**Kick-off: antenna test range**

Laboratories fitting out shielded anechoic chambers want to measure large antennas by sampling the field on a plane close in front of them. We will supply the range: a mobile elevation-over-azimuth positioner, a planar near-field scanner and their switch cabinet. We build five a year, to order. It is a middle-priced product, so cost counts, but after accuracy.

**Antenna**
- Up to 500 kg, centred 250 mm in front of its mounting face.
- Fixtures use M10 holes at 50 mm pitch over 750 × 800 mm, and two 12 mm dowels 800 mm apart.
- Azimuth ±180° at 8°/s. Elevation 15° forward to 10° back of upright, at 0.9°/s. Play under 0.05° on each.

**Probe**
- Scan 6.3 m across and 2.2 m up at 152 mm/s, within 0.3 mm of a plane.
- 5 kg probe plus 15 kg of RF equipment travelling with it.
- Probe turns ±180° and advances 80 mm.
- Probe interface: 25 mm pilot, four M6 on an 80 mm circle, 5 mm dowel 40 mm off centre.

**Site**
- The bare positioner rolls through a door 3.2 m wide and 3.0 m high. No other piece brought in may exceed 3.8 m.
- Scanner space: 9.5 m long, 4.5 m high.
- Floor limit: 3.5 t without antenna.
- 220 V, 50 Hz, single phase, 25 A; 3.5 kW for the machine. Indoor, IP20.
- RF lines must reach antenna and probe in every position.

**Safety**
- Nothing may sink when power fails.
- People work inside the chamber. They need stop buttons around both machines, and a restart must be impossible from within reach of either.

**Our shop**
We are steel fabricators and machinists. The gantry mill and the press brake each handle 1.8 m in one setting.

## Design

## What the antenna does to the positioner

I put the mounting face 149 mm ahead of the elevation hinge and its centre 785 mm above it. The hinge gets 18° forward and 12° back. Fully forward, the antenna's centre is 400·cos 18° + 785·sin 18° = 623 mm ahead of the hinge, so it pulls with 500 × 9.81 × 0.623 = 3,060 N·m. The cradle raises that to an estimated 3,250 N·m.

The hinge is 325 mm ahead of the azimuth axis. The load therefore reaches 948 mm from that axis and tips the turntable with 4,650 N·m, in any direction.

## Main choices

| Question | Chosen | Alternative | Why it loses |
|---|---|---|---|
| Elevation | Screw jack behind the table | Gearbox at the hinge | 4,000 N·m is 17 times the azimuth reducer's 240 N·m, and 3 arcmin of gear play uses the whole 0.05° |
| | | Counterweight | 3,060 N·m on a 0.6 m arm needs 520 kg, which takes an estimated 3.4 t past 3.5 t |
| Azimuth | Slewing ring on a drum | Shaft in two bearings | 400 mm apart they carry 11.6 kN each from tipping, and they take the room on the axis where encoder and slip ring hang |
| Scanner | One tower on a floor bed | Two columns and a top beam | A beam over 7 m long comes in pieces and is aligned overhead |
| Probe's RF lead | Loose turn round the boom | Rotary joint | ±180° does not need one |

## A base that never relies on its own weight

The base is a square frame with four diagonal outriggers. The rear feet stand on a line 976 mm behind the azimuth axis, just outside the antenna's 948 mm reach. The front feet are 2,540 mm apart.

With half of 2,100 kg on one front foot, 10.3 kN acts about 0.7 m beyond the frame's corner. That gives 63 MPa in the 80 × 180 × 5 outrigger before its braces help.

Four castors move the bare positioner. M30 levelling screws then lift it off them.

## Drum, table and hinge

The 900 mm drum has four hatches, because the drive, encoder and slip ring all hang inside. The azimuth drive comes out downward with its pinion on: the pinion is 126 mm over its tips and the opening is 134 mm.

Two pedestals hold spherical roller bearings of 50 mm bore. One bearing is located between shims and the other floats 1.5 mm each way, so welding errors do not load them sideways. Antenna, cradle and jack pull put about 5.6 kN on each. On the 60 mm pin, 41.5 mm from the lug's face, that is 11 MPa.

## The jack

The jack's lever about the hinge runs from 0.79 to 0.89 m over a stroke of 456 mm. With 500 kg on, the Tr40 × 7 screw is pulled at every angle, so buckling does not size it. A worm and a 24-tooth wheel turn the bronze nut. At about 30% efficiency the thread locks itself, and the motor has a brake as well.

## What each axis needs and has

| Axis | Needed | Available | Rating |
|---|---|---|---|
| Azimuth | 500 × 0.948² × 0.14 = 63 N·m for the antenna to reach 8°/s in 1 s, plus structure and ring friction | Motor: 2.39 × 320 × 6 × 0.5 = 2,290 N·m; reducer: 240 × 6 = 1,440 N·m | 1,400 N·m |
| Elevation | 3,250 N·m | 8.5 kN × 0.79 m = 6,700 N·m | 4,000 N·m |
| Scan across | 560 kg to 152 mm/s in 0.5 s: 170 N plus drag | 2.39 × 20 × 0.9 / 0.025 = 1,720 N | 1,000 N |
| Scan up | About 60 kg: 590 N | 1,720 N | 1,000 N |
| Probe advance | Friction | 340 N | 200 N |
| Polarisation | 5 kg, 50 mm off centre: 2.5 N·m | Gear limit 10 N·m | 10 N·m |

## A bed made in 1.8 m bites

The carriage and two buffers take 1.0 m of bed. Four rail seats of 1.8 m would leave 6.2 m of travel, which is too little. Five of 1,620 mm make 8.1 m and leave 7.1 m.

The bed comes in sections of 1,620, 3,240 and 3,240 mm, dowelled and bolted through faced flanges. The rails bridge these joints, and the butts of the two guides are staggered.

The rails are 330 mm apart and the probe rises 2.9 m above them. An error in level between the rails is therefore multiplied almost nine times, and 0.3 mm at the top allows only 0.03 mm below. That is why the seats are milled after stress relief and then ground as one. Each length fits our mill's 1.8 m; the grinding does not, so who does it, and how, must be settled before release. Two ribs turn the carriage plate into a channel, and four jacking screws plumb the tower.

## Materials and processes at five a year

Nothing here repays a mould or a casting pattern.

| Pieces | Material | Process | What it asks of the shape |
|---|---|---|---|
| Frames, bed, tower | S355 hollow section | Sawn, welded | Straight cuts and mitres |
| Drum, gussets, pads | S235 plate | Laser cut; shell rolled | Stock on faces machined after welding |
| Table, pedestals, hinge lugs, carriage plate | S235 plate | Flame cut, then milled or bored | Few set-ups |
| Rail seats | S235 flat bar | Sawn, welded on, milled, ground | 5 mm of stock |
| Jack case | Cast iron bar | Milled | Bores run right through from one side |
| Jack nut | Phosphor bronze | Turned, thread chased | Open thread end |
| Hinge pins, azimuth pinion | 42CrMo4 | Turned; pinion hobbed last | Round blanks |
| Antenna plate, lift, probe housing | Aluminium 6061-T6 | Cut or milled | Flat faces |
| Folded hoods; cabinet | Aluminium 5052; DC01 | Laser cut, folded | 2 mm panels |

The main bought parts are the slewing ring, reducers, servos and drives, rails and racks, worm set, lead screw, bearings, encoders, slip ring and cable chains.

## Leads and stops

The positioner's leads plug in under the front beam, and its earth lead ends on a stud, so it can be disconnected and rolled away. Most of them rise into the drum. Those for the tilting parts pass through the slip ring and a hollow shaft, with a coaxial rotary joint on the axis. The scanner's leads run in one chain beside the bed and another beside the tower.

Stop buttons sit at both ends of the bed, on the cabinet and on a rear outrigger. The key reset is only outside the chamber's door, and a filter takes its lead through the shielding. On the bed's near end an arm could reach it from beside the bed, where the carriage comes within 0.2 m.

As nobody sees in from outside, the key works only within 60 s of a last look round, confirmed at a button inside, and with the door shut. That button goes on the chamber's wall at least 1.7 m, twice an arm's reach of 0.85 m, from wherever either machine can move. Key reset, button and filter come loose with the machine, like the door's switch.

## Assembly and service

1. Weld, stress-relieve, machine and paint. Ream dowelled pairs together before painting.
2. Fit drive, ring, table, encoder and slip ring to the drum while its bottom and hatches are open.
3. Level the base, bolt the drum on and close the hatches.
4. Add pedestals and cradle, then push in the hinge pins and fit their bearings.
5. Fill the jack with oil on the bench, hang it on its trunnions and pin its eye.
6. Join and level the bed, then fit rails, bed chain, carriage, tower, lift, carriage drive and tower chain. The cabinet comes last.

## Check against the brief

| Target | Verdict |
|---|---|
| 500 kg antenna | To be tested by proof load; by calculation the hinge pins carry 11 MPa and the outriggers 63 MPa, where even S355 yields at 355 MPa, and the jack drive 3,250 of its 4,000 N·m |
| M10 grid, dowels | Met with the removable arm off: the field is 850 × 900 mm and the dowels fit. The plate's own screws stand midway between grid holes, as on the grid they would take twelve of them. Missed at twelve holes while the arm is on, so it must come off for any fixture that needs them |
| Azimuth ±180°, 8°/s | Met: 9.4°/s at 3,000 rpm |
| Elevation range, 0.9°/s | Met: 18° and 12°; 0.94°/s at the longest lever |
| Play under 0.05° | Met by calculation: azimuth 0.028°, of which 0.008° in the reducer and 0.020° in the mesh; elevation about 0.025°, of which 0.022° from 0.2 mm in the nut and 0.1 mm in the bushes on the 0.79 m lever |
| Scan 6.3 × 2.2 m, 152 mm/s | Met: about 7.0 × 2.5 m between limit switches; 390 mm/s possible |
| 0.3 mm plane | To be tested, first at the far end, where the bed overhangs its last feet by 885 mm |
| Probe load, turn, advance, interface | Met: ±180°, 100 mm; 25 mm pilot, four M6 on 80 mm, 5 mm dowel at 40 mm. Loose on the shelf, 15 kg of RF equipment could fall from 3.7 m, so two 25 mm ratchet straps, supplied with the machine, hold it down through four slots. They take a base of up to 240 × 150 mm at the shelf's outer end, clear of the tower's cap, which overhangs the shelf at the top of the travel. There 15 kg bends the 12 mm shelf at 7 MPa |
| Door | Met: 2.81 m wide with the tommy bars slid fully out, 2.62 m high |
| Longest other piece | Met: tower, 3.32 m |
| Scanner space | Met: 8.34 m long, 3.97 m high |
| 3.5 t | Estimated 3.4 t, close to the limit; the pieces' weights are to be summed before release, and the machine is to be weighed |
| 220 V, 25 A; 3.5 kW | Met: one C25 breaker feeds everything; about 1.1 kW at the motor shafts with every axis at its rating. With the mains sockets at their full 10 A, 15 A or 3.3 kVA remain for this, its losses and 0.12 kW at 24 V |
| IP20 | Met: cabinet vents are 8 mm, under the 12.5 mm allowed |
| RF lines | Led to antenna and probe; the slack of the probe's loose turn over ±180° and 100 mm, and its phase change, are to be tested |
| Nothing sinks | Missed at the lift, which hangs on one motor brake with no second catch; met elsewhere. The lift needs a spring-closed clamp on a tower rail, held open by power and strong enough to catch the falling lift. Its closing time and braking force, its fit in the 116 mm between two runners and its circuit have to be worked out |
| Stop buttons | Met: four, two on the bed's ends, one on the cabinet and one behind the positioner |
| Restart | Met: the key is outside the chamber's shut door, and works only after a look round is confirmed inside, out of reach of both machines |
| Cost | Not costed; the parts list has to be priced before release |

The model that follows does not have the lift's clamp yet; release waits for it. The straps and the loose pieces for the chamber's wall and door are not in it either.

The plain jack nut has 0.2 mm of end play. I accept it because that is at most 0.015° at the hinge, inside the 0.05°.

design.py (build123d, millimetres) builds the pieces and their assembly, and ends with product, the parts list, where each made piece names the folder of its shop programs. Its other words: bodies: what moves as one, the first standing still; joins: how the copies of a body hold; joints: a tree, each at 0 in the pose drawn; stops: copies that meet at the end of a range; loops: pins that close a linkage; couples: gears, screws, belts and cables; cables: drawn only; order: each copy with the way it comes from, and how far; show: about six seconds of the product at work; stands: false if it is held, hung or bolted down; mounted: what a wall, door or bench holds; yearly: how many are made in a year; spec: the ratings, loads, sizes and flows of such a product; drives: what moves each axis; tools: tool points with their payload; tolerances: datums, sizes and fits that matter, by piece. Part 1 of 6:

FILE: design.py
"""Antenna test range: a mobile elevation-over-azimuth positioner, a planar near-field scanner and their switch cabinet."""
import math
from collections import defaultdict
from itertools import accumulate

from build123d import *


UP, DOWN, RIGHT, LEFT, AWAY, NEAR = (0, 0, 1), (0, 0, -1), (1, 0, 0), (-1, 0, 0), (0, 1, 0), (0, -1, 0)
STANDING = (Align.CENTER, Align.CENTER, Align.MIN)
ORIGIN = [(0, 0)]


def sin(degrees):
    return math.sin(math.radians(degrees))


def cos(degrees):
    return math.cos(math.radians(degrees))


def tan(degrees):
    return math.tan(math.radians(degrees))


def polar(radius, degrees):
    return radius * cos(degrees), radius * sin(degrees)


def circle_of(count, diameter, start=None):
    """A bolt circle; it straddles the X axis unless a start angle is given."""
    return [polar(diameter / 2, (180 / count if start is None else start) + 360 * k / count) for k in range(count)]


def row_of(count, pitch, start=None):
    """Evenly spaced values, centred on zero unless the first is given."""
    return [(-(count - 1) * pitch / 2 if start is None else start) + k * pitch for k in range(count)]


def grid(xs, ys):
    return [(x, y) for x in xs for y in ys]


def corners(length, width):
    return grid(row_of(2, length), row_of(2, width))


def level(points, z):
    return [(x, y, z) for x, y in points]


# ---------------------------------------------------------------- standards
PITCH = {3: 0.5, 4: 0.7, 5: 0.8, 6: 1, 8: 1.25, 10: 1.5, 12: 1.75, 16: 2, 20: 2.5, 30: 3.5}
TAP_DRILL = {3: 2.5, 4: 3.3, 5: 4.2, 6: 5, 8: 6.8, 10: 8.5, 12: 10.2, 16: 14, 20: 17.5, 30: 26.5}
CLEAR = {3: 3.4, 4: 4.5, 5: 5.5, 6: 6.6, 8: 9, 10: 11, 12: 13.5, 16: 17.5}  # ISO 273 medium
COUNTERBORE = {6: (11, 7), 8: (15, 9)}
CAP_HEAD = {3: (5.5, 2.5), 4: (7, 3), 5: (8.5, 4), 6: (10, 5), 8: (13, 6), 10: (16, 8), 12: (18, 10), 16: (24, 14)}  # ISO 4762: head, key
BUTTON_HEAD = {4: (7.6, 2.2, 2.5), 5: (9.5, 2.75, 3)}  # ISO 7380: head, height, key
HEXAGON = {4: (7, 2.8, 3.2), 5: (8, 3.5, 4.7), 6: (10, 4, 5.2), 10: (16, 6.4, 8.4), 12: (18, 7.5, 10.8), 16: (24, 10, 14.8), 20: (30, 12.5, 18)}  # across flats, bolt head, nut
SUNK_HEAD = 2.24  # ISO 10642: head over thread diameter
LEAD_IN, SLIP, PILOT_PLAY, UNIT_PLAY = 1, 0.04, 0.1, 0.05
GRIND_STOCK, PRESS = 0.25, 0.011  # a k5 bearing seat
MILL_STOCK, SEAT_STOCK = 3, 5  # on plates and on the long rail seats; milled off after the weldment is straightened and stress relieved
LOCATING = 0.02  # g6 in H7
BUSH_PRESS, BUSH_OVERSIZE = 0.045, 0.05  # s6 in H7; the E6 bore closes 0.04 on pressing, which leaves 0.05 of play on its pin
TETHER_T, TETHER_LEG, TETHER_LUG, TETHER_POST = 0.5, 1.5, 10, 8  # stator couplings of encoders and slip ring
TETHER_Z = TETHER_POST + TETHER_T
SENSOR_SOCKET, SENSOR_SOCKET_Z, SENSOR_PLUG = (12, 10), 15, (15, 45)  # IEC 61076-2-101 M12 connector
STOP_BOX, STATION, BOX_SCREWS = (72, 80, 65), (190, 100, 80), grid([0], row_of(2, 120))
DOWEL_D, DOWEL_L = 10, 30
SHIM_T, SMALL_SHIM, HINGE_SHIM, CARRIER_SHIM = 1, (42, 52), (70, 90), (90, 110)  # DIN 988, chosen in steps of 0.1 to set the bearings
EARTH_STUD, TOOTHED_WASHER = (14, 10, 20), (6.4, 11, 0.7)  # stud: across its foot, seat, height; DIN 6797 A washer

# ---------------------------------------------------------------- where the three units stand
POSITIONER_YAW = 8
CABINET_AT, CABINET_YAW = (-1221, -450), -64
BED_AT = (-2150, -3060)

# ---------------------------------------------------------------- wheeled base; tubes are (width, height, wall)
BASE_TOP, BASE_SIDE, GRID_AT = 450, 1600, 440
BASE_TUBE, OUTRIGGER_TUBE, SQUARE_TUBE = (100, 180, 5), (80, 180, 5), (80, 80, 5)
BASE_UNDER, BASE_MID = BASE_TOP - BASE_TUBE[1], BASE_TOP - BASE_TUBE[1] / 2
FRAME_AT, FRAME_INSIDE = (BASE_SIDE - BASE_TUBE[0]) / 2, BASE_SIDE - 2 * BASE_TUBE[0]
OUTRIGGER_ROOT, FRONT_REACH = 950, 1795
REAR_REACH = 1380
BRACE_ANGLE, BRACE_TIP = 23, 1815
BRACE_SPAN = ((BRACE_TIP + OUTRIGGER_TUBE[0] / 2) * cos(45) - BASE_SIDE / 2) / sin(BRACE_ANGLE)
BRACE_INSET = [OUTRIGGER_TUBE[0] / 2 / tan(a) for a in (45 - BRACE_ANGLE, BRACE_ANGLE)]
TUBE_CAP_T = 3
BLOCK_SIDE, BLOCK_THREAD = OUTRIGGER_TUBE[0], 50
LEVEL_M, LEVEL_L, LEVEL_THREAD, LEVEL_Z, TOMMY_AT = 30, 585, 520, 52, 560
TOMMY_D, TOMMY_L, KNOB_D, KNOB_THREAD = 12, 150, 40, 16
FOOT_D, FOOT_H, FOOT_HEX = 130, 85, 41
WHEEL_D, WHEEL_W, AXLE_D, CASTOR_H, CASTOR_TRAIL = 160, 50, 20, 215, 55
CASTOR_PLATE, CASTOR_HOLES, CASTOR_PAD_T, SWIVEL_D = (140, 115, 8), corners(110, 85), 15, 90
PEDAL_RIVET, PEDAL_RIVETS = (10, 2), grid(row_of(3, 26, 70), [-62])
FRONT_CASTOR, REAR_CASTOR = 1500, 1060
DECK, DECK_Y, COIL_AT, COIL_D = (820, 570, 6), -830, (185, -690), 270
DECK_SCREWS = grid(row_of(3, 340), [-725])  # flush, into the frame
PORT_PLATE, PORTS, BASE_SOCKET, BASE_PLUG = (380, 80, 4), grid(row_of(7, 50), [0]), (23, 22), (27, 60, 12)  # M23 connectors under the front beam
PORT_Z = BASE_UNDER - PORT_PLATE[1] / 2
REAR_STOP_AT = 1200  # on the far rear outrigger, outside the jack's sweep

# ---------------------------------------------------------------- drum and azimuth drive
SEAT_RING, DRUM_FLANGE, RING_PLATE = (1080, 800, 22.5), (1060, 840, 22.5), 25  # outside, inside, thickness; both are faced from one size of plate
SEAT_RING_CLAMPS = circle_of(6, 940)  # under the drum; they hold the ring on the mill
DRUM_D, DRUM_WALL, DRUM_H, HEAD_T = 900, 10, 555, 25
DRUM_Z = BASE_TOP + SEAT_RING[2] + DRUM_FLANGE[2]
HEAD_Z = DRUM_Z + DRUM_H
DRUM_BOLTS, DRUM_GUSSETS, DRUM_GUSSET = circle_of(24, 1000), 12, (55, 65, 10)
DRUM_RIB, DRUM_RIBS = (50, 160, 10), (38, 52)  # two ribs between neighbouring hatches
HATCH_W, HATCH_H, HATCH_T, HATCH_OUT, HATCH_Z = 460, 330, 5, 492, 765
HATCH_DEPTH = HATCH_OUT - math.sqrt((DRUM_D / 2) ** 2 - (HATCH_W / 2 - HATCH_T) ** 2)
HATCH_WINDOW, WINDOW_ANGLE, COVER_T = (370, 260), 48, 3
HATCH_SCREWS = [p for p in grid(row_of(3, 205), row_of(3, 148)) if p != (0, 0)]
RING_D, RING_H, RING_STEP, RACE_D = 904, 51, 6, 808
RING_Z, RING_RECESS = HEAD_T - MILL_STOCK, (RACE_D + PILOT_PLAY, 660)  # the ring is centred on a spigot of the head and in a recess of the table
RING_OUTER_BOLTS, RING_INNER_BOLTS, RING_GRIP = circle_of(24, 856, 0), circle_of(24, 756), 32
AZ_MODULE, RING_TEETH, AZ_TEETH, AZ_BACKLASH = 6, 114, 19, 0.08  # with the ring's half as much, the mesh is set to 0.12, which is 0.02 degrees
AZ_CENTRE = AZ_MODULE * (RING_TEETH - AZ_TEETH) / 2
AZ_PINION_W, AZ_PINION_Z, AZ_SHAFT, AZ_KEY = 36, 26, 35, (10, 3.3)  # DIN 6885 key: width, depth in the hub
AZ_RATIO, AZ_WORM_AT, AZ_MOTOR_Y, AZ_PILOT = 320, (-75, -75), 155, 95
AZ_PLATE, AZ_PLATE_BOLTS, AZ_FACE_BOLTS = (164, 250, 14), grid((-15, 60), row_of(2, 210)), circle_of(4, 115)
AZ_OPENING, MESH_ROOM = 134, 1  # the drive comes out with its pinion on; its bolt holes leave room to set the mesh
WASHER_D, WASHER_T = 46, 6
CENTRE_D, CENTRE_BORE, CENTRE_L, CENTRE_FLANGE, CENTRE_BOLTS = 60, 44, 150, (116, 14), circle_of(4, 96, 0)
CENTRE_SET_Z, CENTRE_SPIGOT = 12, 6
ENCODER_D, ENCODER_H, ENCODER_SPAN, UNIT_FLANGE_T = 100, 30, 116, 6
HANGER_SPAN, HANGER_DEPTH, HANGER_W, HANGER_T, HANGER_FOOT = 180, 90, 130, 5, 45
HANGER_HOLES = corners(240, 90)
SLIP_RING_D, SLIP_RING_L, SLIP_RING_SOCKET, SLIP_RING_SOCKETS = 96, 110, (23, 18), grid([0], row_of(2, 68))
RF_JOINT_D, RF_DOG, RF_JOINT_BOLTS = 14, (20, 4), circle_of(3, 30)
SWITCH_D, SWITCH_L, SWITCH_GAP, HOME_AT = 12, 80, 2, (-190, 0)  # M12 x 1 inductive switch
DOG, DOG_HOLES = (20, 60, 12), grid([0], row_of(2, 36))

# ---------------------------------------------------------------- table and hinge
TABLE_Z, TABLE_T = HEAD_Z + RING_Z + RING_H - MILL_STOCK, 30
TABLE_TOP, HOME_Z = TABLE_Z + TABLE_T, TABLE_Z - HEAD_Z - DOG[2] - SWITCH_GAP
TABLE_L, TABLE_W, TABLE_TAIL, TABLE_KNEE, TABLE_HOLE = 960, 940, 440, 130, 60
ELBOW_D, ELBOW_WALL, ELBOW_RISE, ELBOW_R, ELBOW_ANGLE = 70, 4, 40, 80, 65
ELBOW_FLANGE, ELBOW_BOLTS = (116, 8), circle_of(4, 98)
CONDUIT_D, CONDUIT_WALL, CONDUIT_L, CONDUIT_AT = 20, 2, 320, (-70, -250)
CLIP_REACH, CLIP_T = 22, 2
CLIP_HOLES = grid(row_of(2, 240, CONDUIT_AT[0] + 40), [CONDUIT_AT[1] + CLIP_REACH])
JACK_LEAD_D, JACK_LEAD_Y = 10, 252
JACK_LEAD_BOW = (550, JACK_LEAD_Y, TABLE_TOP - 90)  # it hangs slack here, for the jack's swing
JACK_LEAD_CLIPS = grid((350, 410), [JACK_LEAD_Y - CLIP_REACH])
HINGE_X, HINGE_H, TILT, ELEVATION_RANGE = -325, 200, 11, [-29, 1]
HINGE_R, PEDESTAL_Y, PEDESTAL_T, PEDESTAL_L, PEDESTAL_KNEE = 70, 400, 60, 265, 45
PEDESTAL_FOOT, PEDESTAL_BOLTS, PEDESTAL_DOWELS = (290, 140, 22), corners(220, 106), grid(row_of(2, 120), [-53])
PEDESTAL_SEAT = (-170, 2)  # the table's front is milled parallel to the ring's seat: rear edge, depth
PEDESTAL_Z, PEDESTAL_H = TABLE_TOP - PEDESTAL_SEAT[1], HINGE_H + PEDESTAL_SEAT[1]
PEDESTAL_RIB, PEDESTAL_RIBS = (35, 90, 12), row_of(2, 90)
CLAMPING_HOLES = grid(PEDESTAL_RIBS, (-165, -100))  # under the ribs; they hold the pedestal on the mill
HINGE_BEARING, HINGE_RACE, HINGE_SEAT, HINGE_SEAL = (50, 90, 23), 67, 35, (60, 80, 8)  # 22210 spherical roller bearing, DIN 3760 seal
HINGE_NUT = (45, 65, 10, 1.5)  # KM9: thread, outside, width, pitch
LUG_T, LUG_GAP, LUG_L = 40, 5, 210
LUG_RIB, LUG_RIBS = (40, 60, 12), row_of(2, 72)
LUG_Y = PEDESTAL_Y - PEDESTAL_T / 2 - LUG_GAP - LUG_T / 2
LUG_FLANGE, LUG_PAD, LUG_BOLTS = (230, 140, 12), (240, 170, 15), grid(row_of(3, 72), row_of(2, 96))
LUG_PAD_CLAMPS = grid(row_of(3, 72), [0])  # under the lug; they hold the pad on the mill
PIN_FLANGE, PIN_BOLTS, PIN_STUB = (130, 12), circle_of(6, 100), (12, 46)
CAP_D, CAP_T, CAP_BOLTS, FLOAT = 120, 10, circle_of(4, 105), 1.5
HOOD_H, HOOD_BORE, HOOD_FLOOR, HOOD_CABLE = 42, 88, 4, (17, TETHER_Z + SENSOR_SOCKET_Z)
SENSOR_D, SENSOR_H, SENSOR_SPAN = 44, 24, 56

# ---------------------------------------------------------------- cradle, about the hinge: x to the rear, z up the plate
CRADLE_TUBE, STRUT_TUBE, POST_TUBE = (60, 120, 5), (80, 60, 4), (60, 60, 4)
CRADLE_FRONT, CRADLE_L, CRADLE_W, CRADLE_Z = -130, 830, 920, 170
CRADLE_REAR, CRADLE_TOP = CRADLE_FRONT + CRADLE_L, CRADLE_Z + CRADLE_TUBE[1]
LUG_H = CRADLE_Z - LUG_PAD[2] - LUG_FLANGE[2]
TRUSS_PITCH, POST_H, STRUT_ANGLE, STRUT_RUN = 340, 885, 47, 695
CRADLE_GUSSET = (210, 245, 8)
PLATE, PLATE_Z, PLATE_PITCH = (920, 960, 19), 785, 50
PLATE_GRID = grid(row_of(18, PLATE_PITCH), row_of(19, PLATE_PITCH))  # M10
CROSS_RAIL, CROSS_RAILS = (TRUSS_PITCH - POST_TUBE[1], 60, 22), row_of(3, 7 * PLATE_PITCH)
PLATE_BOLTS = grid((-250, -50, 50, 250), CROSS_RAILS)  # midway between grid holes, which all stay free
PLATE_DOWELS = grid(row_of(2, 800), [25])  # 12 H7 for the antenna
ARM_BLADE, ARM_FOOT, ARM_WEB, ARM_AT = (525, 100, 20), (100, 260, 12), (400, 235, 10), (150, 75)
ARM_BOLTS = grid(row_of(2, PLATE_PITCH), row_of(4, PLATE_PITCH))
EYE_AT, EYE_R, EYE_T, EYE_SHANK, EYE_BUSH = (875, 165), 32, 40, 62, (25, 32, 40)
SOCKET_TAB, SOCKET_TAB_Y = (40, 56, 4), -170  # behind the antenna plate
TAIL_W, TAIL_ANGLE, TAIL_Z = 130, 35, CRADLE_TOP - SQUARE_TUBE[1]  # like the table, the frame tapers to a short rear beam
CLEVIS_T, CLEVIS_GAP, CLEVIS_ROOT = 15, 41, 60
EYE_PIN_L = CLEVIS_GAP + 2 * CLEVIS_T + 0.6
EYE_PIN_HEAD, EYE_PIN_SCREWS = 58, circle_of(2, 44, 0)  # they keep the pin from turning in the clevis

# ---------------------------------------------------------------- screw jack, about its trunnions: z along the screw
TRUNNION_AT = (710, 1035)
BRACKET_T, BRACKET_Z, BRACKET_W, BRACKET_LOW_W = 25, (960, 1290), 340, 240
JACK_GUSSET, JACK_GUSSETS = (100, 140, 20), row_of(3, 135)
CHEEK_T, CHEEK_R, CHEEK_H, CHEEK_GAP, CHEEK_BOLTS = 25, 72, 150, 151, row_of(3, 54)  # 25 over the hatches: ISO 13854 finger gap
CHEEK_L = TRUNNION_AT[0] - TABLE_L / 2 - BRACKET_T
CHEEK_DOWELS = row_of(2, 54)
TRUNNION_BUSH, TRUNNION_FLANGE, TRUNNION_BOLTS = (30, 36, 30), (120, 12), circle_of(4, 90)
YOKE, YOKE_BORE, YOKE_BOLTS = (116, 150, (-35, 45)), 58, corners(88, 114)
CASE_X, CASE_W, CASE_Z, CASE_BORE, CASE_COVER_T = (-75, 128), YOKE[1], (YOKE[2][1], 192), 112, 5
CASE_Y = (CASE_COVER_T - CASE_W / 2, CASE_W / 2)
WORM_X, WORM_Z, WORM_MODULE, WHEEL_TEETH, WHEEL_HELIX, WHEEL_FACE = 68, 120, 4, 24, 5.8, 30
WORM_D, WORM_L, WORM_NECK, WORM_END, WORM_BACKLASH = 39.5, 60, 29, 103, 0.2
WORM_LEAD = math.pi * WORM_MODULE / cos(WHEEL_HELIX)
WORM_TIP, WORM_ROOT = WORM_D + 2 * WORM_MODULE, WORM_D - 2.5 * WORM_MODULE
WORM_GAP = WORM_LEAD / 2 + WORM_BACKLASH - 2.5 * WORM_MODULE * tan(20)
BALL_BEARING, BALL_RACE, SPIGOT = (25, 52, 15), 33.6, 4  # 7205
WORM_SHOULDERS = (CASE_Y[0] + SHIM_T + BALL_BEARING[2], CASE_Y[1] - SPIGOT - BALL_BEARING[2])
CASE_COVER_SCREWS = grid(row_of(2, 70, WORM_X - 35), row_of(2, 70, WORM_Z - 35)) + [(-55, WORM_Z)]
BELL_D, BELL_L, BELL_BORE, JACK_COUPLING = 102, 65, 44, (19, 40, 50)
WORM_SEAL, NUT_SEAL = (19, 35, 7), (60, 75, 8)  # DIN 3760; the gear runs in ISO VG 220 oil, and covers are set in flange sealant
CARRIER_RING, CARRIER_GROOVE = (106, 3), (107.2, 52, 56)  # O-ring: bore, cord; its groove: root, from, to
OIL_PLUG, OIL_PLUGS_Z, BREATHER_AT = (10, 8), (92, 142), (76, 40)  # M10 x 1 drain, level and filler plugs
JACK_COUPLING_Z, CLAMP_INSET = 6, 8
NUT_BEARING, NUT_COLLAR, WHEEL_HUB = (60, 95, 23), (75, 15), 20  # 32012 taper roller bearing
CUP_SHOULDER, SEAL_GAP = 86, 4  # DIN 5418 abutment, with room for the cage where it stands out of the cup
NUT_SEATS = (WORM_Z - WHEEL_FACE / 2 - WHEEL_HUB, WORM_Z + WHEEL_FACE / 2 + NUT_COLLAR[1])
NUT_ENDS = (NUT_SEATS[0] - NUT_BEARING[2] - 12, NUT_SEATS[1] + NUT_BEARING[2] + 12)
NUT_THREAD, WHEEL_KEY, WHEEL_KEYSEAT, WHEEL_KEY_Z = 80, (10, 8, 40), 5, WORM_Z - WHEEL_HUB / 2  # DIN 6885 A key
WHEEL_OUTSIDE = 108
NECK_FLANGE, NECK_D, NECK_TOP, NECK_BOLTS, GUIDE_BUSH = (148, 25), 92, 262, circle_of(6, 131, 0), (40.1, 46, 40)
SCREW_D, SCREW_LEAD, SCREW_TAIL, SCREW_STUD = 40, 7, -415, (20, 26)  # Tr40 x 7
NUT_MAJOR, NUT_MINOR = 41, 33.3  # ISO 2904 nut thread with 0.5 of crest clearance, bored to the middle of its band
STOP_COLLAR, CROSS_PIN_D, KEY_HOLE = (54, 12), 6, 10
GUARD_FLANGE, GUARD_L = (116, 144, 10), 420
EYE_OFFSET = (HINGE_X + EYE_AT[0] * cos(TILT) + EYE_AT[1] * sin(TILT) - TRUNNION_AT[0],
              TABLE_TOP + HINGE_H - EYE_AT[0] * sin(TILT) + EYE_AT[1] * cos(TILT) - TRUNNION_AT[1])
JACK_L, JACK_LEAN = math.hypot(*EYE_OFFSET), math.degrees(math.atan2(*EYE_OFFSET))

# ---------------------------------------------------------------- servos: flange, flange thickness, length, pilot, shaft, shaft length, screw
SERVO_750, SERVO_750_BOLTS = (80, 8, 145, 70, 19, 35, 5), circle_of(4, 90)
SERVO_100, SERVO_100_BOLTS = (40, 5, 100, 30, 8, 25, 4), circle_of(4, 46)
PILOT_H = 3
GEARHEAD_D, GEARHEAD_L, GEARHEAD_PILOT, GEARHEAD_BOLTS, GEARHEAD_RATIO = 90, 100, 68, circle_of(4, 80), 20
GEARHEAD_SHAFT, GEARHEAD_KEY = (22, 10, 46), (6, 2.8)  # shaft: diameter, shoulder, end

# ---------------------------------------------------------------- scanner bed: y along it from the near end
SEAT_L = 1620  # rail seats come in lengths that the gantry mills in one setting, and are then ground as one
SHORT_SECTION, LONG_SECTION = SEAT_L, 2 * SEAT_L
BUTTS = list(accumulate((0, SHORT_SECTION, LONG_SECTION, LONG_SECTION)))
BED_L = BUTTS[-1]
BED_TUBE, RUNG_TUBE, ARM_TUBE, BED_GAUGE = (100, 300, 5), (50, 150, 4), (60, 40, 5), 300
SEAT_TOP, RAIL_SEAT = 580, (80, 20)
BED_TOP = SEAT_TOP - RAIL_SEAT[1]
BED_MID, BED_UNDER, BED_W = BED_TOP - BED_TUBE[1] / 2, BED_TOP - BED_TUBE[1], BED_GAUGE + BED_TUBE[0]
RUNGS, RUNG_TOP = [y for y in row_of(20, 390, 195) if abs(y - BUTTS[2]) > RUNG_TUBE[0]], 545  # the far joint stands in for one
BED_SOLE, BED_CORNER = (70, 6), 2 * BED_TUBE[2]  # a flat along the foot of each side, on which the ribs stand
SOLE_X = BED_W / 2 - BED_CORNER + math.sqrt(BED_CORNER ** 2 - (BED_CORNER - BED_SOLE[1]) ** 2) + BED_SOLE[0] / 2
BED_RIB, BED_RIB_TOP, BED_RIB_FLAT, BED_RIB_SLOPE, BED_RIBS = (66, 6), 576, 18, 50, row_of(2, 110)  # a pair astride each rung
DOOR_BAY = (1, RUNGS[7])  # side and rung where the cabinet's door swings close to the beam, which has no ribs there
BED_FLANGE_W, BED_FLANGE_T, FLANGE_GUSSET, FLANGE_GUSSET_Z = 540, 15, (64, 55, 8), 544
FLANGE_BOLTS, BED_DOWELS, BED_BOLTS = grid(row_of(2, 478), row_of(3, 90)), grid([0], row_of(2, 250)), grid(row_of(2, 130), row_of(3, 100))
BED_EARTHS = [butt + y for butt in BUTTS[1:-1] for y in row_of(2, 240)]  # studs under the rear sole, for a lead across each joint
END_STOP, STATION_Z = (200, 540, 15), 720  # each end stop carries a stop button, beyond the tower's reach
SLEEPERS, SLEEPER_X, LEVELLERS = [RUNGS[n] for n in (0, 3, 6, 10, 13, 17)], (-355, 355), row_of(2, 600)  # the anchors lie clear of bed and tray
LEVELLER_PAD, LEVELLER, LEVELLER_M, LEVELLER_TOP = (100, 80, 20), (70, 210, 10), 20, 105
ANCHOR_HOLES = grid([0], row_of(2, 170))
RAIL, RAIL_GRIP, RAIL_GAUGE = (23, 22), 13, 330  # size 25 profile rail
RAIL_PITCH, SHOULDER_H, HEEL = 60, 4, 1  # rails and racks lie against datum shoulders, with a chamfered heel that clears the corner
LONG_RAIL, SHORT_RAIL = 2820, 2460  # the rails run the bed's whole length and bridge its joints, and the butts of the two guides are staggered
GUIDE_L = 2 * LONG_RAIL + SHORT_RAIL
GUIDE_START = (BED_L - GUIDE_L) / 2
RUNNER, RUNNER_HOLES, RUNNER_THREAD = (48, 84, 40), corners(35, 35), 8
RACK_MODULE, RACK_SIDE, RACK_HOLE, TEETH_TO_A_SCREW = 2, 24, 14, 20
X_RACK_AT, X_RACK_TEETH, Y_RACK_TEETH = 110, 1160, 430
PINION_TEETH, PINION_W, PINION_HUB, PINION_SET_Z, PINION_BACKLASH = 25, 24, (40, 26), -8, 0.15
PINION_R, TOOTH_PITCH = RACK_MODULE * PINION_TEETH / 2, math.pi * RACK_MODULE
TRAY, TRAY_X, TRAY_ARMS = (160, 25, 3), -470, [RUNGS[n] for n in (0, 3, 5, 8, 11)]
TRAY_L = SHORT_SECTION - 2  # three lengths that fit the brake; the far two are butt welded
TRAYS = (0, BUTTS[2] - 2 * TRAY_L, BUTTS[2] - TRAY_L)
TRAY_CLAMPS = grid([0], [TRAY_L / 2 + y for y in row_of(3, 620)])  # they hold it on the mill
CHAIN_RESTS, CHAIN_REST_T, REST_POST, REST_TIP = (RUNGS[12], 6180), 20, (84, 110), (6, 52)  # post: from and to, off the chain's middle; guide tip: set-back, height over the axle
ROLLER, ROLLER_AXLE = (20.25, 30, 155), (20, 156)  # under both side bands of the upper run: bore, outside, length
X_CHAIN, X_LOOP, X_ANCHOR = (130, 40, 85), 3580, 4620  # chain: width, height, bend radius
Y_CHAIN, Y_CHAIN_X, Y_LOOP, Y_ANCHOR = (100, 30, 75), -335, 940, 2565
X_CHAIN_R, Y_CHAIN_R = X_CHAIN[2] + X_CHAIN[1] / 2, Y_CHAIN[2] + Y_CHAIN[1] / 2
CHAIN_LINK, CHAIN_WALL, CHAIN_PLAY, CHAIN_EAR, CABLE_SLOT = 64, 4, 0.5, 13, (120, 60)
FLOOR_RUN, TRAY_SLOT, SHELF_SLOT = 3320, X_ANCHOR + 120, (Y_CHAIN_X, -130)  # ways for the cables
BUFFER = (40, 30, 8, 12)  # diameter, height, stud, stud length

# ---------------------------------------------------------------- tower: y = 0 on its rail seat
TOWER_AT = 7300
CARRIAGE_W, CARRIAGE_Y, CARRIAGE_T = 440, (-520, 420), 28
CARRIAGE_LANE, CARRIAGE_RIB, CARRIAGE_RIBS = 380, (920, 80, 12), row_of(2, 412)  # two ribs make it a channel, which is milled between them
CARRIAGE_Z = SEAT_TOP + RUNNER[2]
X_RUNNERS, X_PINION = grid(row_of(2, RAIL_GAUGE), (-440, 360)), (X_RACK_AT - PINION_R, -300)
X_RACK_START = TOWER_AT + X_PINION[1] - 1081 * TOOTH_PITCH
X_PLATE, X_PLATE_BOLTS, X_OPENING = (104, 136, 8), corners(60, 108), 94  # carries the gearhead
X_POCKET, X_PLATE_Z = (116, 148, 12), 14
X_SWITCH_X = -125
X_SWITCHES, X_DOGS = grid([X_SWITCH_X], (-270, -240)), (290, 7400)
TOWER_TUBE, TOWER_X, TOWER_H, TOWER_SEAT = (150, 300, 8), -35, 3090, (120, 15)
TOWER_Y = TOWER_SEAT[1] + TOWER_TUBE[1] / 2
TOWER_LEFT, TOWER_RIGHT = TOWER_X - TOWER_TUBE[0] / 2, TOWER_X + TOWER_TUBE[0] / 2
TOWER_FOOT, TOWER_FOOT_Y, TOWER_BOLTS, TOWER_DOWELS = (210, 520, 22), 150, grid(row_of(2, 150), (-170, 220)), grid([0], row_of(2, 480))
PLUMB_SCREWS, PLUMB_SCREW_L = grid(row_of(2, 176), (-240, 188)), 20  # M12; they plumb the tower, which is then shimmed and bolted down
TOWER_Z = CARRIAGE_Z + CARRIAGE_T + TOWER_FOOT[2]
TOWER_GUSSET = (85, 400, 12)
TOWER_CAP, TOWER_CAP_Y, LIFTING_LUG = (200, 410, 20), 125, (100, 185, 20)
Y_RAIL_Z, Y_RAIL_L, Y_GAUGE, Y_DOGS = 750, 3000, 90, (275, 2890)
LIFT_X, LIFT_Z, LIFT_T = (-183, 150), (880, 1180), 20
LIFT_MID = -RUNNER[2] - LIFT_T / 2
Y_RUNNERS, Y_PINION = grid(row_of(2, Y_GAUGE, TOWER_X - Y_GAUGE / 2), (930, 1130)), (13, 1030)
Y_RACK_TOP = Y_PINION[1] + 417 * TOOTH_PITCH
Y_RACK_SEAT, Y_RACK_SEAT_TEETH = (30, 10), 220  # in two lengths, like the rails' seat
Y_SWITCHES = grid([TOWER_X], (1060, 1090))
MOTOR_PLATE_Y, MOTOR_PLATE_Z, MOTOR_PLATE_BOLTS = (-RUNNER[2], 70), (940, LIFT_Z[1]), row_of(3, 35, 1085)
SHELF_X, SHELF_FRONT, SHELF_T = (-553, 365), -200, 12
SHELF_BOLTS, SHELF_REAR_BOLT = (-125, -35, 55, 130), 40
STRAP_SLOT, STRAP_SLOTS = (30, 6), grid((-520, -430), (-190, 60))  # two straps hold the RF equipment here, clear of the tower's cap
CLADDING_T = 2
CARRIAGE_HOOD, CARRIAGE_HOOD_W, CARRIAGE_HOOD_AT, CARRIAGE_HOOD_SCREWS = (230, 175, 26), 170, (-62, -272), corners(258, 130)  # span, height, foot
LIFT_HOOD_X, LIFT_HOOD_Y, LIFT_HOOD_Z = (-305, LIFT_X[1]), (-184, -RUNNER[2]), (LIFT_Z[0] - CLADDING_T, 1104)
LIFT_HOOD_LIP, LIFT_HOOD_MOUTH, LIFT_HOOD_END_H, LIFT_HOOD_SCREWS = 20, -75, 160, (-160, 30, 130)  # the leads come in over the end wall
LIFT_VENT, LIFT_VENTS = (14, 170), grid((995, 1055), [-190])
SHELF_BRACKET, SHELF_BRACKET_AT = (110, 76, LIFT_Z[1] - LIFT_HOOD_Z[1], 12), (-5, -166)  # width above and below, height, thickness
SHELF_BRACKET_SCREWS = grid(row_of(2, 50), [0])
BUFFER_POST = (40, 160)
STANDOFF, STANDOFFS = (40, 115), grid((75, 255), row_of(7, 425, 970))
BACKING_T, BACKING_AT, TILE_PITCH, TILE_COUNT, TILE_BASE, TILE_H, TILES = 6, (20, 745), 130, (4, 5), 65, 325, 5
BACKING = (TILE_COUNT[0] * TILE_PITCH, TILES * TILE_COUNT[1] * TILE_PITCH)
TOW_ARM_Y, TOW_ARM_L, CHAIN_ARM_L = 100, 450, 315
TOW_LEAD_X, TOW_LEAD_Y = -160, 86  # the carriage's leads cross the chain posts on top of the tow arm, and leave it here
TOW_LEAD_CLIPS = grid((-440, -280), [TOW_LEAD_Y + CLIP_REACH])
X_RUNS, Y_RUNS = (X_ANCHOR - X_LOOP, TOWER_AT + TOW_ARM_Y - X_LOOP), (Y_ANCHOR - Y_LOOP, LIFT_Z[1] + SHELF_T / 2 - Y_LOOP)  # fixed and moving run
HOOK, HOOK_Z = (112, 125, 10), 3690

# ---------------------------------------------------------------- probe stages: z along the probe from the rear of its housing
PROBE_Z, STAGE_X, STAGE_W, STAGE_BASE, STAGE_AXIS, STAGE_H = 976, (-130, 140), 110, 8, 22, 46
STAGE_HOLES, SLIDER, SLIDER_X, Z_RANGE, Z_LEAD = corners(240, 96), (80, 86), -10, [-10, 90], 5
SLIDER_HOLES = corners(50, 70)
HEAD, HEAD_BORE, SPACER_L = (86, 80, 150), 44, 20
HEAD_SEAT = HEAD[2] - SPIGOT - 2 * BALL_BEARING[2] - SPACER_L
SPINDLE_CAP, SPINDLE_CAP_BOLTS = (78, 6, 41), circle_of(4, 65)  # its hole passes over the spindle's nose
HEAD_COVER, HEAD_COVER_SPAN, HEAD_COVER_END, BOOM_SLOT = (140, 108), (-5, 215), 78, 56  # height and depth; along the spindle; depth of its end wall
HEAD_COVER_SCREWS = grid(row_of(2, 66), (40, 120))
SPINDLE_NUT, SPINDLE_TAIL, SPINDLE_COLLAR, SPINDLE_NOSE = (20, 32, 6, 1), 66, 32, (40 - LOCATING, 160, 210)  # KM4 nut
ROLL_GEAR, ROLL_PILOT, ROLL_GEAR_BOLTS, ROLL_RATIO, ROLL_COUPLING = (60, 60), 56, circle_of(4, 70), 100, (16, 34, 32)
COUPLING_AT = SPINDLE_TAIL - 2
BOOM, BOOM_WALL, BOOM_SCREWS = (50, 220), 5, (12, 38)
PROBE_Y = -RUNNER[2] - LIFT_T - STAGE_H - HEAD[1] / 2
DROP_X, DROP, DROP_HEAD, DROP_SCREWS = 284, (18, 156, 12), (70, 18), grid((-50, -20), [0])  # the bracket that brings the probe's lead down from the shelf
LEAD_R, LEAD_HOLE = 60, 10
PROBE_FLANGE, PROBE_BOLTS, PROBE_PORT = (155, 10), circle_of(4, 80), 42
PROBE_PILOT, PROBE_DOWEL, PROBE_DOWEL_AT, BOOM_BOLTS = (25, 4), (5, 16), (-40, 0), circle_of(4, 39)  # one bore centres flange and probe on the boom
FEED_THROUGH, FEED_ELBOW, SMA_D = 10, (10, 14), 6.35  # M10 x 1 body; height and reach of its side socket; 1/4-36 UNS
PROBE_L = 250  # the user's waveguide probe, which goes on the flange as the antenna goes on its plate

# ---------------------------------------------------------------- cabinet: x along its face, y into it
CABINET, CABINET_T = (640, 170, 898), 2
CABINET_FLOOR, BACK_Z, PLINTH_OPENING = 425, 135, (570, 415)
DOOR, DOOR_Z, DOOR_GAP, DOOR_OPENING = (576, 426, 14), 658, 1, (540, 396)
SOCKETS, SOCKET_SIDE, SOCKET_HOLE, SOCKET_SCREWS = grid(row_of(4, 128, -207), row_of(2, 188)), 86, 50, grid(row_of(2, 60.3), [0])
LAMPS, LAMP_D, LOCK_AT, LOCK_D = grid(row_of(2, 256, -143), row_of(2, 188, -30)), 22, (250, 0), 22
DOOR_HINGES, DOOR_HINGE, DOOR_SWING = row_of(2, 280), (12, 30), 211
STOP_BUTTON_AT = (85, 800)  # on the far side wall
DOOR_TAB, DOOR_TABS, DOOR_TAB_GAP = (40, 25, 3), row_of(2, 440), 2  # under the opening's top edge, so that the shut door can't be lifted off
DOOR_SWITCH, DOOR_SWITCH_AT, DOOR_SWITCH_SCREWS = (24, 60, 52), (262, 40), grid([0], row_of(2, 40))
PANEL, PANEL_SCREWS, PANEL_SPACER = (520, 380, 4), corners(490, 350), (16, 12)
PANEL_Y = CABINET[1] - CABINET_T - PANEL_SPACER[1]
DRIVE, DRIVES, DRIVE_SCREWS = (47, 140, 110), grid(row_of(6, 55, -205), [95]), grid([0], row_of(2, 156))  # compact drives, wired from below
DIN_RAIL, DIN_AT, DIN_SCREWS = (440, 35, 7.5), (-30, -100), grid(row_of(2, 424), [0])  # EN 60715 top-hat rail
FILTER, FILTER_AT, FILTER_SCREWS = (50, 85, 40), (222, -100), grid([0], row_of(2, 101))
RESISTOR, RESISTOR_AT, RESISTOR_SCREWS = (110, 40, 20), (177, -13), grid(row_of(2, 126), [0])  # in the fan's draught
BOARD, BOARD_AT, BOARD_HOLES, BOARD_LIFT, BOARD_PLUG_H = (130, 100, 1.6), (175, 95), corners(120, 90), 8, 10
GLANDS, GLAND_D, GLAND_BORE = grid(row_of(12, 42), [27]) + grid(row_of(5, 42, -210), [66]), 20, 11
MODULES = {"Terminal block": (-200, 60, 60, 45), "Power supply": (-140, 50, 100, 100), "Safety relay": (-98, 23, 95, 95),
           "Contactor": (74, 45, 80, 85), "Breaker": (118, 36, 85, 70), "Socket breaker": (156, 36, 85, 70)}  # place along the panel, width, height, depth
BRANCH, BRANCHES = (18, 85, 70), row_of(7, 18.5, -72)  # a breaker for the 24 V supply and one for each drive
SMALL_DRIVES = (2, 3)
CABINET_SOLE, LOCK_CAM = (40, 160, 5), (42, 18, 3)
RF_SOCKETS = grid(row_of(2, 80), [-300])  # in the back
VENT_D, BACK_VENTS = 8, grid(row_of(24, 20), (345, 360))
FAN, FAN_AT, FAN_SCREWS, FAN_GRILLE = (80, 25), (180, 105), corners(71.5, 71.5), circle_of(12, 44) + circle_of(18, 66)  # in the floor

# ---------------------------------------------------------------- cut list: section, length on the centre line, mitres
TUBES = {
    "frame beam": (BASE_TUBE, 2 * FRAME_AT - OUTRIGGER_TUBE[0] / cos(45), 45, -45),
    "long bearer": (BASE_TUBE, FRAME_INSIDE, 0, 0),
    "cross bearer": (BASE_TUBE, 2 * GRID_AT - BASE_TUBE[0], 0, 0),
    "stub bearer": (BASE_TUBE, FRAME_AT - GRID_AT - BASE_TUBE[0], 0, 0),
    "front outrigger": (OUTRIGGER_TUBE, FRONT_REACH - BLOCK_SIDE / 2 - OUTRIGGER_ROOT, 0, 0),
    "rear outrigger": (OUTRIGGER_TUBE, REAR_REACH - BLOCK_SIDE / 2 - OUTRIGGER_ROOT, 0, 0),
    "outrigger brace": (OUTRIGGER_TUBE, BRACE_SPAN - sum(BRACE_INSET), 45 + BRACE_ANGLE, BRACE_ANGLE - 90),
    "castor stub": (SQUARE_TUBE, BASE_UNDER - CASTOR_H - CASTOR_PAD_T, 0, 0),
    "cradle side": (CRADLE_TUBE, CRADLE_L - CRADLE_TUBE[0], 45, -45),
    "cradle end": (CRADLE_TUBE, CRADLE_W - CRADLE_TUBE[0], 45, -45),
    "cradle joist": (CRADLE_TUBE, CRADLE_L - 2 * CRADLE_TUBE[0], 0, 0),
    "cradle tail": (SQUARE_TUBE, (EYE_AT[0] - CRADLE_REAR) / sin(TAIL_ANGLE), TAIL_ANGLE / 2, TAIL_ANGLE - 90),
    "cradle rear beam": (SQUARE_TUBE, TAIL_W, TAIL_ANGLE / 2, -TAIL_ANGLE / 2),
    "cradle post": (POST_TUBE, POST_H, 0, 0),
    "cradle sill": (STRUT_TUBE, CRADLE_L - POST_TUBE[0] - TUBE_CAP_T, 0, 0),
    "cradle strut": (STRUT_TUBE, STRUT_RUN / cos(STRUT_ANGLE), -STRUT_ANGLE, 90 - STRUT_ANGLE),
    "guard tube": (SQUARE_TUBE, GUARD_L, 0, 0),
    "bed beam": (BED_TUBE, LONG_SECTION - 2 * BED_FLANGE_T, 0, 0),
    "short bed beam": (BED_TUBE, SHORT_SECTION - 2 * BED_FLANGE_T, 0, 0),
    "bed rung": (RUNG_TUBE, BED_GAUGE - BED_TUBE[0], 0, 0),
    "sleeper": (BASE_TUBE, SLEEPER_X[1] - SLEEPER_X[0], 0, 0),
    "tray arm": (ARM_TUBE, TRAY[0] / 2 - TRAY_X - BED_W / 2, 0, 0),
    "tower column": (TOWER_TUBE, TOWER_H, 0, 0),
    "tow arm": (ARM_TUBE, TOW_ARM_L, 0, 0),
    "chain arm": (ARM_TUBE, CHAIN_ARM_L, 0, 0),
}
TUBES["deck beam"] = TUBES["frame beam"]


# ================================================================ features, used inside a BuildPart
def bore(points, way, d, depth, lead=0):
    """Holes from the points along way, with a 45 degree lead-in."""
    with Locations(*[Plane(p, z_dir=way).location for p in points]):
        Cylinder(d / 2, depth, align=STANDING, mode=Mode.SUBTRACT)
        if lead:
            Cone(d / 2 + lead, d / 2, lead, align=STANDING, mode=Mode.SUBTRACT)


def tap(points, way, m, depth):
    """Blind threads, drilled three pitches deeper."""
    bore(points, way, m, depth)
    bore(points, way, TAP_DRILL[m], depth + 3 * PITCH[m])


def through(points, d):
    """Holes along Z through everything."""
    with Locations(*points):
        Hole(d / 2)


def countersink(points, z, m):
    through(points, CLEAR[m])
    bore(level(points, z), DOWN, CLEAR[m], m, lead=(SUNK_HEAD * m - CLEAR[m]) / 2)


def counterbore(points, z, m):
    through(points, CLEAR[m])
    bore(level(points, z), DOWN, *COUNTERBORE[m])


def block(xs, ys, zs, mode=Mode.ADD):
    """A box between limits; a single number is a centred width."""
    limits = [v if isinstance(v, (tuple, list)) else (-v / 2, v / 2) for v in (xs, ys, zs)]
    with Locations(tuple((a + b) / 2 for a, b in limits)):
        Box(*(b - a for a, b in limits), mode=mode)


def rounds(steps, on=Plane.XY, room=False):
    """Coaxial cylinders (diameter, from, to), or the room in which they run."""
    play = UNIT_PLAY if room else 0
    for d, a, b in steps:
        with Locations(on.offset((a + b) / 2).location):
            Cylinder(d / 2 + play, b - a + 2 * play, mode=Mode.SUBTRACT if room else Mode.ADD)


def key(shaft, size, zs, mode=Mode.ADD):
    """A parallel key on the +X side of a shaft, or its keyway in the hub."""
    width, height = size
    play = 0 if mode == Mode.SUBTRACT else UNIT_PLAY
    block((shaft / 2 - height, shaft / 2 + height - 4 * play), width - play, zs, mode)


def mitred_tube(name):
    """A hollow section from the cut list, along X."""
    (width, height, wall), length, start, end = TUBES[name]
    spare = 2 * width
    with BuildSketch(Plane.YZ.offset(-spare)) as section:
        RectangleRounded(width, height, 2 * wall)
        RectangleRounded(width - 2 * wall, height - 2 * wall, wall, mode=Mode.SUBTRACT)
    extrude(section.sketch, length + 2 * spare)
    split(bisect_by=Plane((0, 0, 0), z_dir=(cos(start), -sin(start), 0)), keep=Keep.TOP)
    split(bisect_by=Plane((length, 0, 0), z_dir=(cos(end), -sin(end), 0)), keep=Keep.BOTTOM)


def pyramids(points, side, height):
    """Absorber pyramids with blunt tips, standing on the points."""
    with BuildPart(mode=Mode.PRIVATE) as one:
        with BuildSketch():
            Rectangle(side - 2, side - 2)
        with BuildSketch(Plane.XY.offset(height)):
            Rectangle(4, 4)
        loft(ruled=True)
    with Locations(*points):
        add(one.part)


# ================================================================ sketches
def outline(points, on=Plane.XY):
    """A polygon; a third number rounds that corner."""
    flat = [p[:2] for p in points]
    clockwise = sum(a[0] * b[1] - a[1] * b[0] for a, b in zip(flat, flat[1:] + flat[:1])) < 0
    with BuildSketch(on) as sketch:
        Polygon(*(flat[::-1] if clockwise else flat), align=None)
        for x, y, radius in (p for p in points if len(p) == 3):
            fillet(sketch.vertices().sort_by_distance((x, y, 0))[0], radius)
    return sketch.sketch


def half_section(points):
    """The section of a turned piece from (diameter, z); a third number chamfers that corner."""
    with BuildSketch(Plane.XZ) as sketch:
        add(outline([(p[0] / 2, p[1]) for p in points]))
        for d, z, size in (p for p in points if len(p) == 3):
            chamfer(sketch.vertices().sort_by_distance((d / 2, z, 0))[0], size)
    return sketch.sketch


def rectangle(length, width, radius=3):
    with BuildSketch() as sketch:
        RectangleRounded(length, width, radius)
    return sketch.sketch


def annulus(outside, inside, on=Plane.XY):
    with BuildSketch(on) as sketch:
        Circle(outside / 2)
        Circle(inside / 2, mode=Mode.SUBTRACT)
    return sketch.sketch


def lug_outline(radius, points):
    """A round head about the origin, joined by tangents to a root whose corners run anticlockwise."""
    def touch(point, side):
        return polar(radius, math.degrees(math.atan2(point[1], point[0]) + side * math.acos(radius / math.hypot(*point))))

    first, last = touch(points[0], -1), touch(points[-1], 1)
    with BuildSketch() as sketch:
        with BuildLine():
            Polyline(first, *points, last)
            TangentArc(last, first, tangent=Vector(last) - Vector(points[-1]))
        make_face()
    return sketch.sketch


def channel(width, depth, t):
    """A U folded at an inside radius of one thickness, its web on z = 0 and its legs up."""
    half = width / 2
    return outline([(-half, depth), (-half, 0, 2 * t), (half, 0, 2 * t), (half, depth), (half - t, depth), (half - t, t, t), (t - half, t, t), (t - half, depth)], Plane.XZ)


def hat_section(span, depth, foot, t):
    """A channel whose legs end in feet, folded outward."""
    wall = span / 2
    side = [(wall, 0, 2 * t), (wall, depth - t, t), (wall + foot, depth - t), (wall + foot, depth), (wall - t, depth, 2 * t), (wall - t, t, t)]
    return outline(side + [(-p[0], *p[1:]) for p in side[::-1]], Plane.XZ)


def gear_outline(module, teeth, backlash, tip=1, root=1.25, helix=0, on=Plane.XY):
    """20 degree involute teeth, the first on +X; tip and root are in modules."""
    pitch_r, pressure = module * teeth / 2 / cos(helix), math.atan(tan(20) / cos(helix))
    base_r, tip_r, root_r = pitch_r * math.cos(pressure), pitch_r + tip * module, pitch_r - root * module

    def half_angle(r):
        roll = math.acos(min(1, base_r / r))
        return math.degrees(math.pi / 2 / teeth - backlash / 2 / pitch_r + math.tan(pressure) - pressure - math.tan(roll) + roll)

    def hob_corner(rise, spread):
        return root_r + rise * module, math.degrees(math.pi / 2 / teeth + ((root * tan(20) + spread) * module - backlash / 2) / pitch_r)

    start_r = max(base_r, root_r)
    flank = [(r, half_angle(r)) for r in (start_r, start_r + 0.4 * (tip_r - start_r), tip_r)]
    curves = [[hob_corner(0, 0.09), hob_corner(0.2, -0.19), flank[0]]] * (root_r < base_r) + [flank]
    foot = curves[0][0][1]
    with BuildSketch(on) as sketch:
        with BuildLine():
            for middle in row_of(teeth, 360 / teeth, 0):
                for side in (-1, 1):
                    for curve in curves:
                        ThreePointArc(*[polar(r, middle + side * angle) for r, angle in curve])
                Line(polar(tip_r, middle - half_angle(tip_r)), polar(tip_r, middle + half_angle(tip_r)))
                Line(polar(root_r, middle + foot), polar(root_r, middle + 360 / teeth - foot))
        make_face()
    return sketch.sketch


# ================================================================ families of pieces
def tube(name):
    with BuildPart() as part:
        mitred_tube(name)
    return part.part


def plate(size, *holes):
    """A rectangular plate with groups of through holes (points, diameter)."""
    with BuildPart() as part:
        extrude(rectangle(*size[:2]), size[2])
        for points, d in holes:
            through(points, d)
    return part.part


def tube_cap(section):
    width, height, wall = section
    with BuildPart() as part:
        extrude(rectangle(width - wall, height - wall, 1.5 * wall), TUBE_CAP_T)
    return part.part


def gusset(size, toe=10, top=10):
    """A corner plate with its square corner on the origin and blunt tips."""
    length, height, t = size
    with BuildPart() as part:
        extrude(outline([(0, 0), (length, 0), (length, toe), (top, height), (0, height)]), t)
    return part.part


def sleeve(inside, outside, length):
    with BuildPart() as part:
        revolve(half_section([(inside, 0, 0.3), (outside, 0, 0.3), (outside, length, 0.3), (inside, length, 0.3)]), Axis.Z)
    return part.part


def bearing_race(size, race, play=0):
    """Where the two rings meet: lands at both faces, and the row of rolling elements between them."""
    d, outside, width = size
    land = (race or (d + outside) / 2) + 2 * play
    crown = (land + outside) / 2 + play
    return [(land, 0), (land, 0.2 * width - play), (crown, 0.3 * width - play), (crown, 0.7 * width + play), (land, 0.8 * width + play), (land, width)]

def inner_ring(size, race=None):
    with BuildPart() as part:
        revolve(half_section([*bearing_race(size, race), (size[0], size[2], 0.5), (size[0], 0, 0.5)]), Axis.Z)
    return part.part


def outer_ring(size, race=None):
    with BuildPart() as part:
        revolve(half_section([*bearing_race(size, race, UNIT_PLAY), (size[1], size[2], 0.5), (size[1], 0, 0.5)]), Axis.Z)
    return part.part


def slotted_nut(size):
    thread, outside, width, _ = size
    with BuildPart() as part:
        extrude(annulus(outside, thread), width)
        with PolarLocations(outside / 2, 4):
            Box(4, 5, width, align=STANDING, mode=Mode.SUBTRACT)
    return part.part


def make_screw(standard, m, length):
    """A standard screw; the face that bears is on z = 0 and the shank points down."""
    with BuildPart() as part:
        revolve(half_section([(0, 0), (m, 0), (m, -length, min(0.6, 0.12 * m)), (0, -length)]), Axis.Z)
        top, socket = 0, m / 2
        if standard == "ISO4762":
            (head, socket), top = CAP_HEAD[m], m
            revolve(half_section([(0, 0), (head, 0), (head, top, m / 10), (0, top)]), Axis.Z)
        elif standard == "ISO7380":
            head, top, socket = BUTTON_HEAD[m]
            revolve(half_section([(0, 0), (head, 0), (head, 0.25 * top), (0.45 * head, top), (0, top)]), Axis.Z)
        elif standard == "ISO10642":
            revolve(half_section([(0, 0), (SUNK_HEAD * m, 0), (0, -SUNK_HEAD * m / 2)]), Axis.Z)
        with BuildSketch(Plane.XY.offset(top)):
            RegularPolygon((HEXAGON[m][0] if standard == "ISO4017" else socket) / 2, 6, major_radius=False)
        if standard == "ISO4017":
            extrude(amount=HEXAGON[m][1])
        else:
            extrude(amount=-0.45 * m, mode=Mode.SUBTRACT)
    return part.part


def hexagon_nut(thread, flats, height):
    with BuildPart() as part:
        with BuildSketch():
            RegularPolygon(flats / 2, 6, major_radius=False)
            Circle(thread / 2, mode=Mode.SUBTRACT)
        extrude(amount=height)
    return part.part


def make_nut(m):
    return hexagon_nut(m, HEXAGON[m][0], HEXAGON[m][2])


def shim(size, t=SHIM_T):
    with BuildPart() as part:
        extrude(annulus(size[1] - PILOT_PLAY, size[0]), t)
    return part.part


def bush(size):
    return sleeve(size[0] + BUSH_OVERSIZE, size[1] + BUSH_PRESS, size[2])


def shaft_seal(size):
    lip, outside, width = size
    return sleeve(lip - SLIP, outside + 0.3, width)


def clamp_screws(size):
    """A coupling's two tangential screws: how far each lies off the axis, and along it."""
    inside, outside, length = size
    return grid([(inside + outside) // 4], (CLAMP_INSET, length - CLAMP_INSET))


def clamp_coupling(size):
    """Slit on +Y; the sockets of its screws look along +X."""
    _, outside, length = size
    with BuildPart() as part:
        add(sleeve(*size))
        block(1.5, (0, outside), (0, length), Mode.SUBTRACT)
        bore([(6, y, z) for y, z in clamp_screws(size)], RIGHT, 7, outside)
    return part.part


def tether(span):
    """A square frame of thin legs, soft across and along the axis and stiff about it. The lugs on X take the unit, those on Y the posts."""
    lugs = circle_of(4, span, 0)
    with BuildPart() as part:
        with BuildSketch():
            Rectangle(span + TETHER_LEG, span + TETHER_LEG)
            Rectangle(span - TETHER_LEG, span - TETHER_LEG, mode=Mode.SUBTRACT)
            with Locations(*lugs):
                RectangleRounded(TETHER_LUG, TETHER_LUG, 2)
        extrude(amount=TETHER_T)
        through(lugs, CLEAR[4])
    return part.part


def make_azimuth_tether():
    return tether(ENCODER_SPAN)


def make_hinge_tether():
    return tether(SENSOR_SPAN)


def make_tether_post():
    with BuildPart() as part:
        add(hexagon_nut(4, 8, TETHER_POST))
        rounds([(4, -6, 1)])
    return part.part


def cable_plug(d, length, thread, depth):
    with BuildPart() as part:
        revolve(half_section([(thread, 0), (d, 0, 0.5), (d, 0.7 * length), (0.7 * d, length), (0, length), (0, depth), (thread, depth)]), Axis.Z)
    return part.part


def make_sensor_plug():
    return cable_plug(*SENSOR_PLUG, *SENSOR_SOCKET)


def button_box(size, stop_at):
    """An enclosure on two fixing lugs, with a mushroom button in its lid."""
    width, height, depth = size
    with BuildPart() as part:
        extrude(rectangle(20, 2 * BOX_SCREWS[1][1] + 16), 4)
        extrude(rectangle(width, height, 6), depth)
        rounds([(22, 0, 18), (40, 18, 30)], Plane((stop_at, 0, depth)))
        through(BOX_SCREWS, CLEAR[5])
    return part.part


def make_stop_box():
    return button_box(STOP_BOX, 0)


def make_control_station():
    """Lockable main switch and stop button."""
    isolator, stop = row_of(2, 120)
    lid = STATION[2]
    with BuildPart() as part:
        add(button_box(STATION, stop))
        rounds([(58, 0, 10)], Plane((isolator, 0, lid)))
        block((isolator - 6, isolator + 6), 54, (lid, lid + 32))
    return part.part


def make_switch_nut():
    return hexagon_nut(SWITCH_D, 18, 6)


def make_earth_stud():
    foot, seat, height = EARTH_STUD
    with BuildPart() as part:
        rounds([(foot, 0, seat), (6, 0, height)])
    return part.part


def make_toothed_washer():
    inside, outside, t = TOOTHED_WASHER
    with BuildPart() as part:
        extrude(annulus(outside, inside), t)
        with PolarLocations(outside / 2, 8):
            Box(2.4, 1.5, t, align=STANDING, mode=Mode.SUBTRACT)
    return part.part


def make_dowel(d=DOWEL_D, length=DOWEL_L):
    with BuildPart() as part:
        revolve(half_section([(0, 0), (d, 0, d / 10), (d, length, d / 10), (0, length)]), Axis.Z)
    return part.part


# ================================================================ wheeled base
def make_frame_beam():
    return tube("frame beam")


def make_deck_beam():
    with BuildPart() as part:
        mitred_tube("deck beam")
        bore([(x + TUBES["deck beam"][1] / 2, y + FRAME_AT, BASE_TUBE[1] / 2) for x, y in DECK_SCREWS], DOWN, 8, BASE_TUBE[2])
    return part.part


def make_long_bearer():
    return tube("long bearer")


def make_cross_bearer():
    return tube("cross bearer")


def make_stub_bearer():
    return tube("stub bearer")


def make_front_outrigger():
    return tube("front outrigger")


def make_rear_outrigger():
    with BuildPart() as part:
        mitred_tube("rear outrigger")
        bore([(REAR_STOP_AT - OUTRIGGER_ROOT + y, 0, OUTRIGGER_TUBE[1] / 2) for _, y in BOX_SCREWS], DOWN, 5, OUTRIGGER_TUBE[2])
    return part.part


def make_outrigger_brace():
    return tube("outrigger brace")


def make_outrigger_cap():
    return tube_cap(OUTRIGGER_TUBE)


def make_corner_block():
    height = OUTRIGGER_TUBE[1]
    with BuildPart() as part:
        Box(BLOCK_SIDE, BLOCK_SIDE, height, align=STANDING)
        through(ORIGIN, LEVEL_M)
        bore(level(ORIGIN, 0), UP, LEVEL_M + 2, height - BLOCK_THREAD, LEAD_IN)
    return part.part


def make_castor_stub():
    return tube("castor stub")


def make_castor_pad():
    return plate((*CASTOR_PLATE[:2], CASTOR_PAD_T), (CASTOR_HOLES, 10))


def make_seat_ring():
    with BuildPart() as part:
        extrude(annulus(*SEAT_RING[:2]), SEAT_RING[2])
        through(DRUM_BOLTS, 16)
        through(SEAT_RING_CLAMPS, CLEAR[16])
    return part.part


def make_levelling_screw():
    with BuildPart() as part:
        revolve(half_section([(0, 0), (LEVEL_M, 0, LEAD_IN), (LEVEL_M, LEVEL_L, LEAD_IN), (0, LEVEL_L)]), Axis.Z)
        bore([(-LEVEL_M / 2, 0, TOMMY_AT)], RIGHT, TOMMY_D + 0.2, LEVEL_M)
    return part.part


def make_tommy_bar():
    with BuildPart() as part:
        revolve(half_section([(0, 0), (TOMMY_D, 0, LEAD_IN), (TOMMY_D, TOMMY_L, LEAD_IN), (0, TOMMY_L)]), Axis.Z)
    return part.part
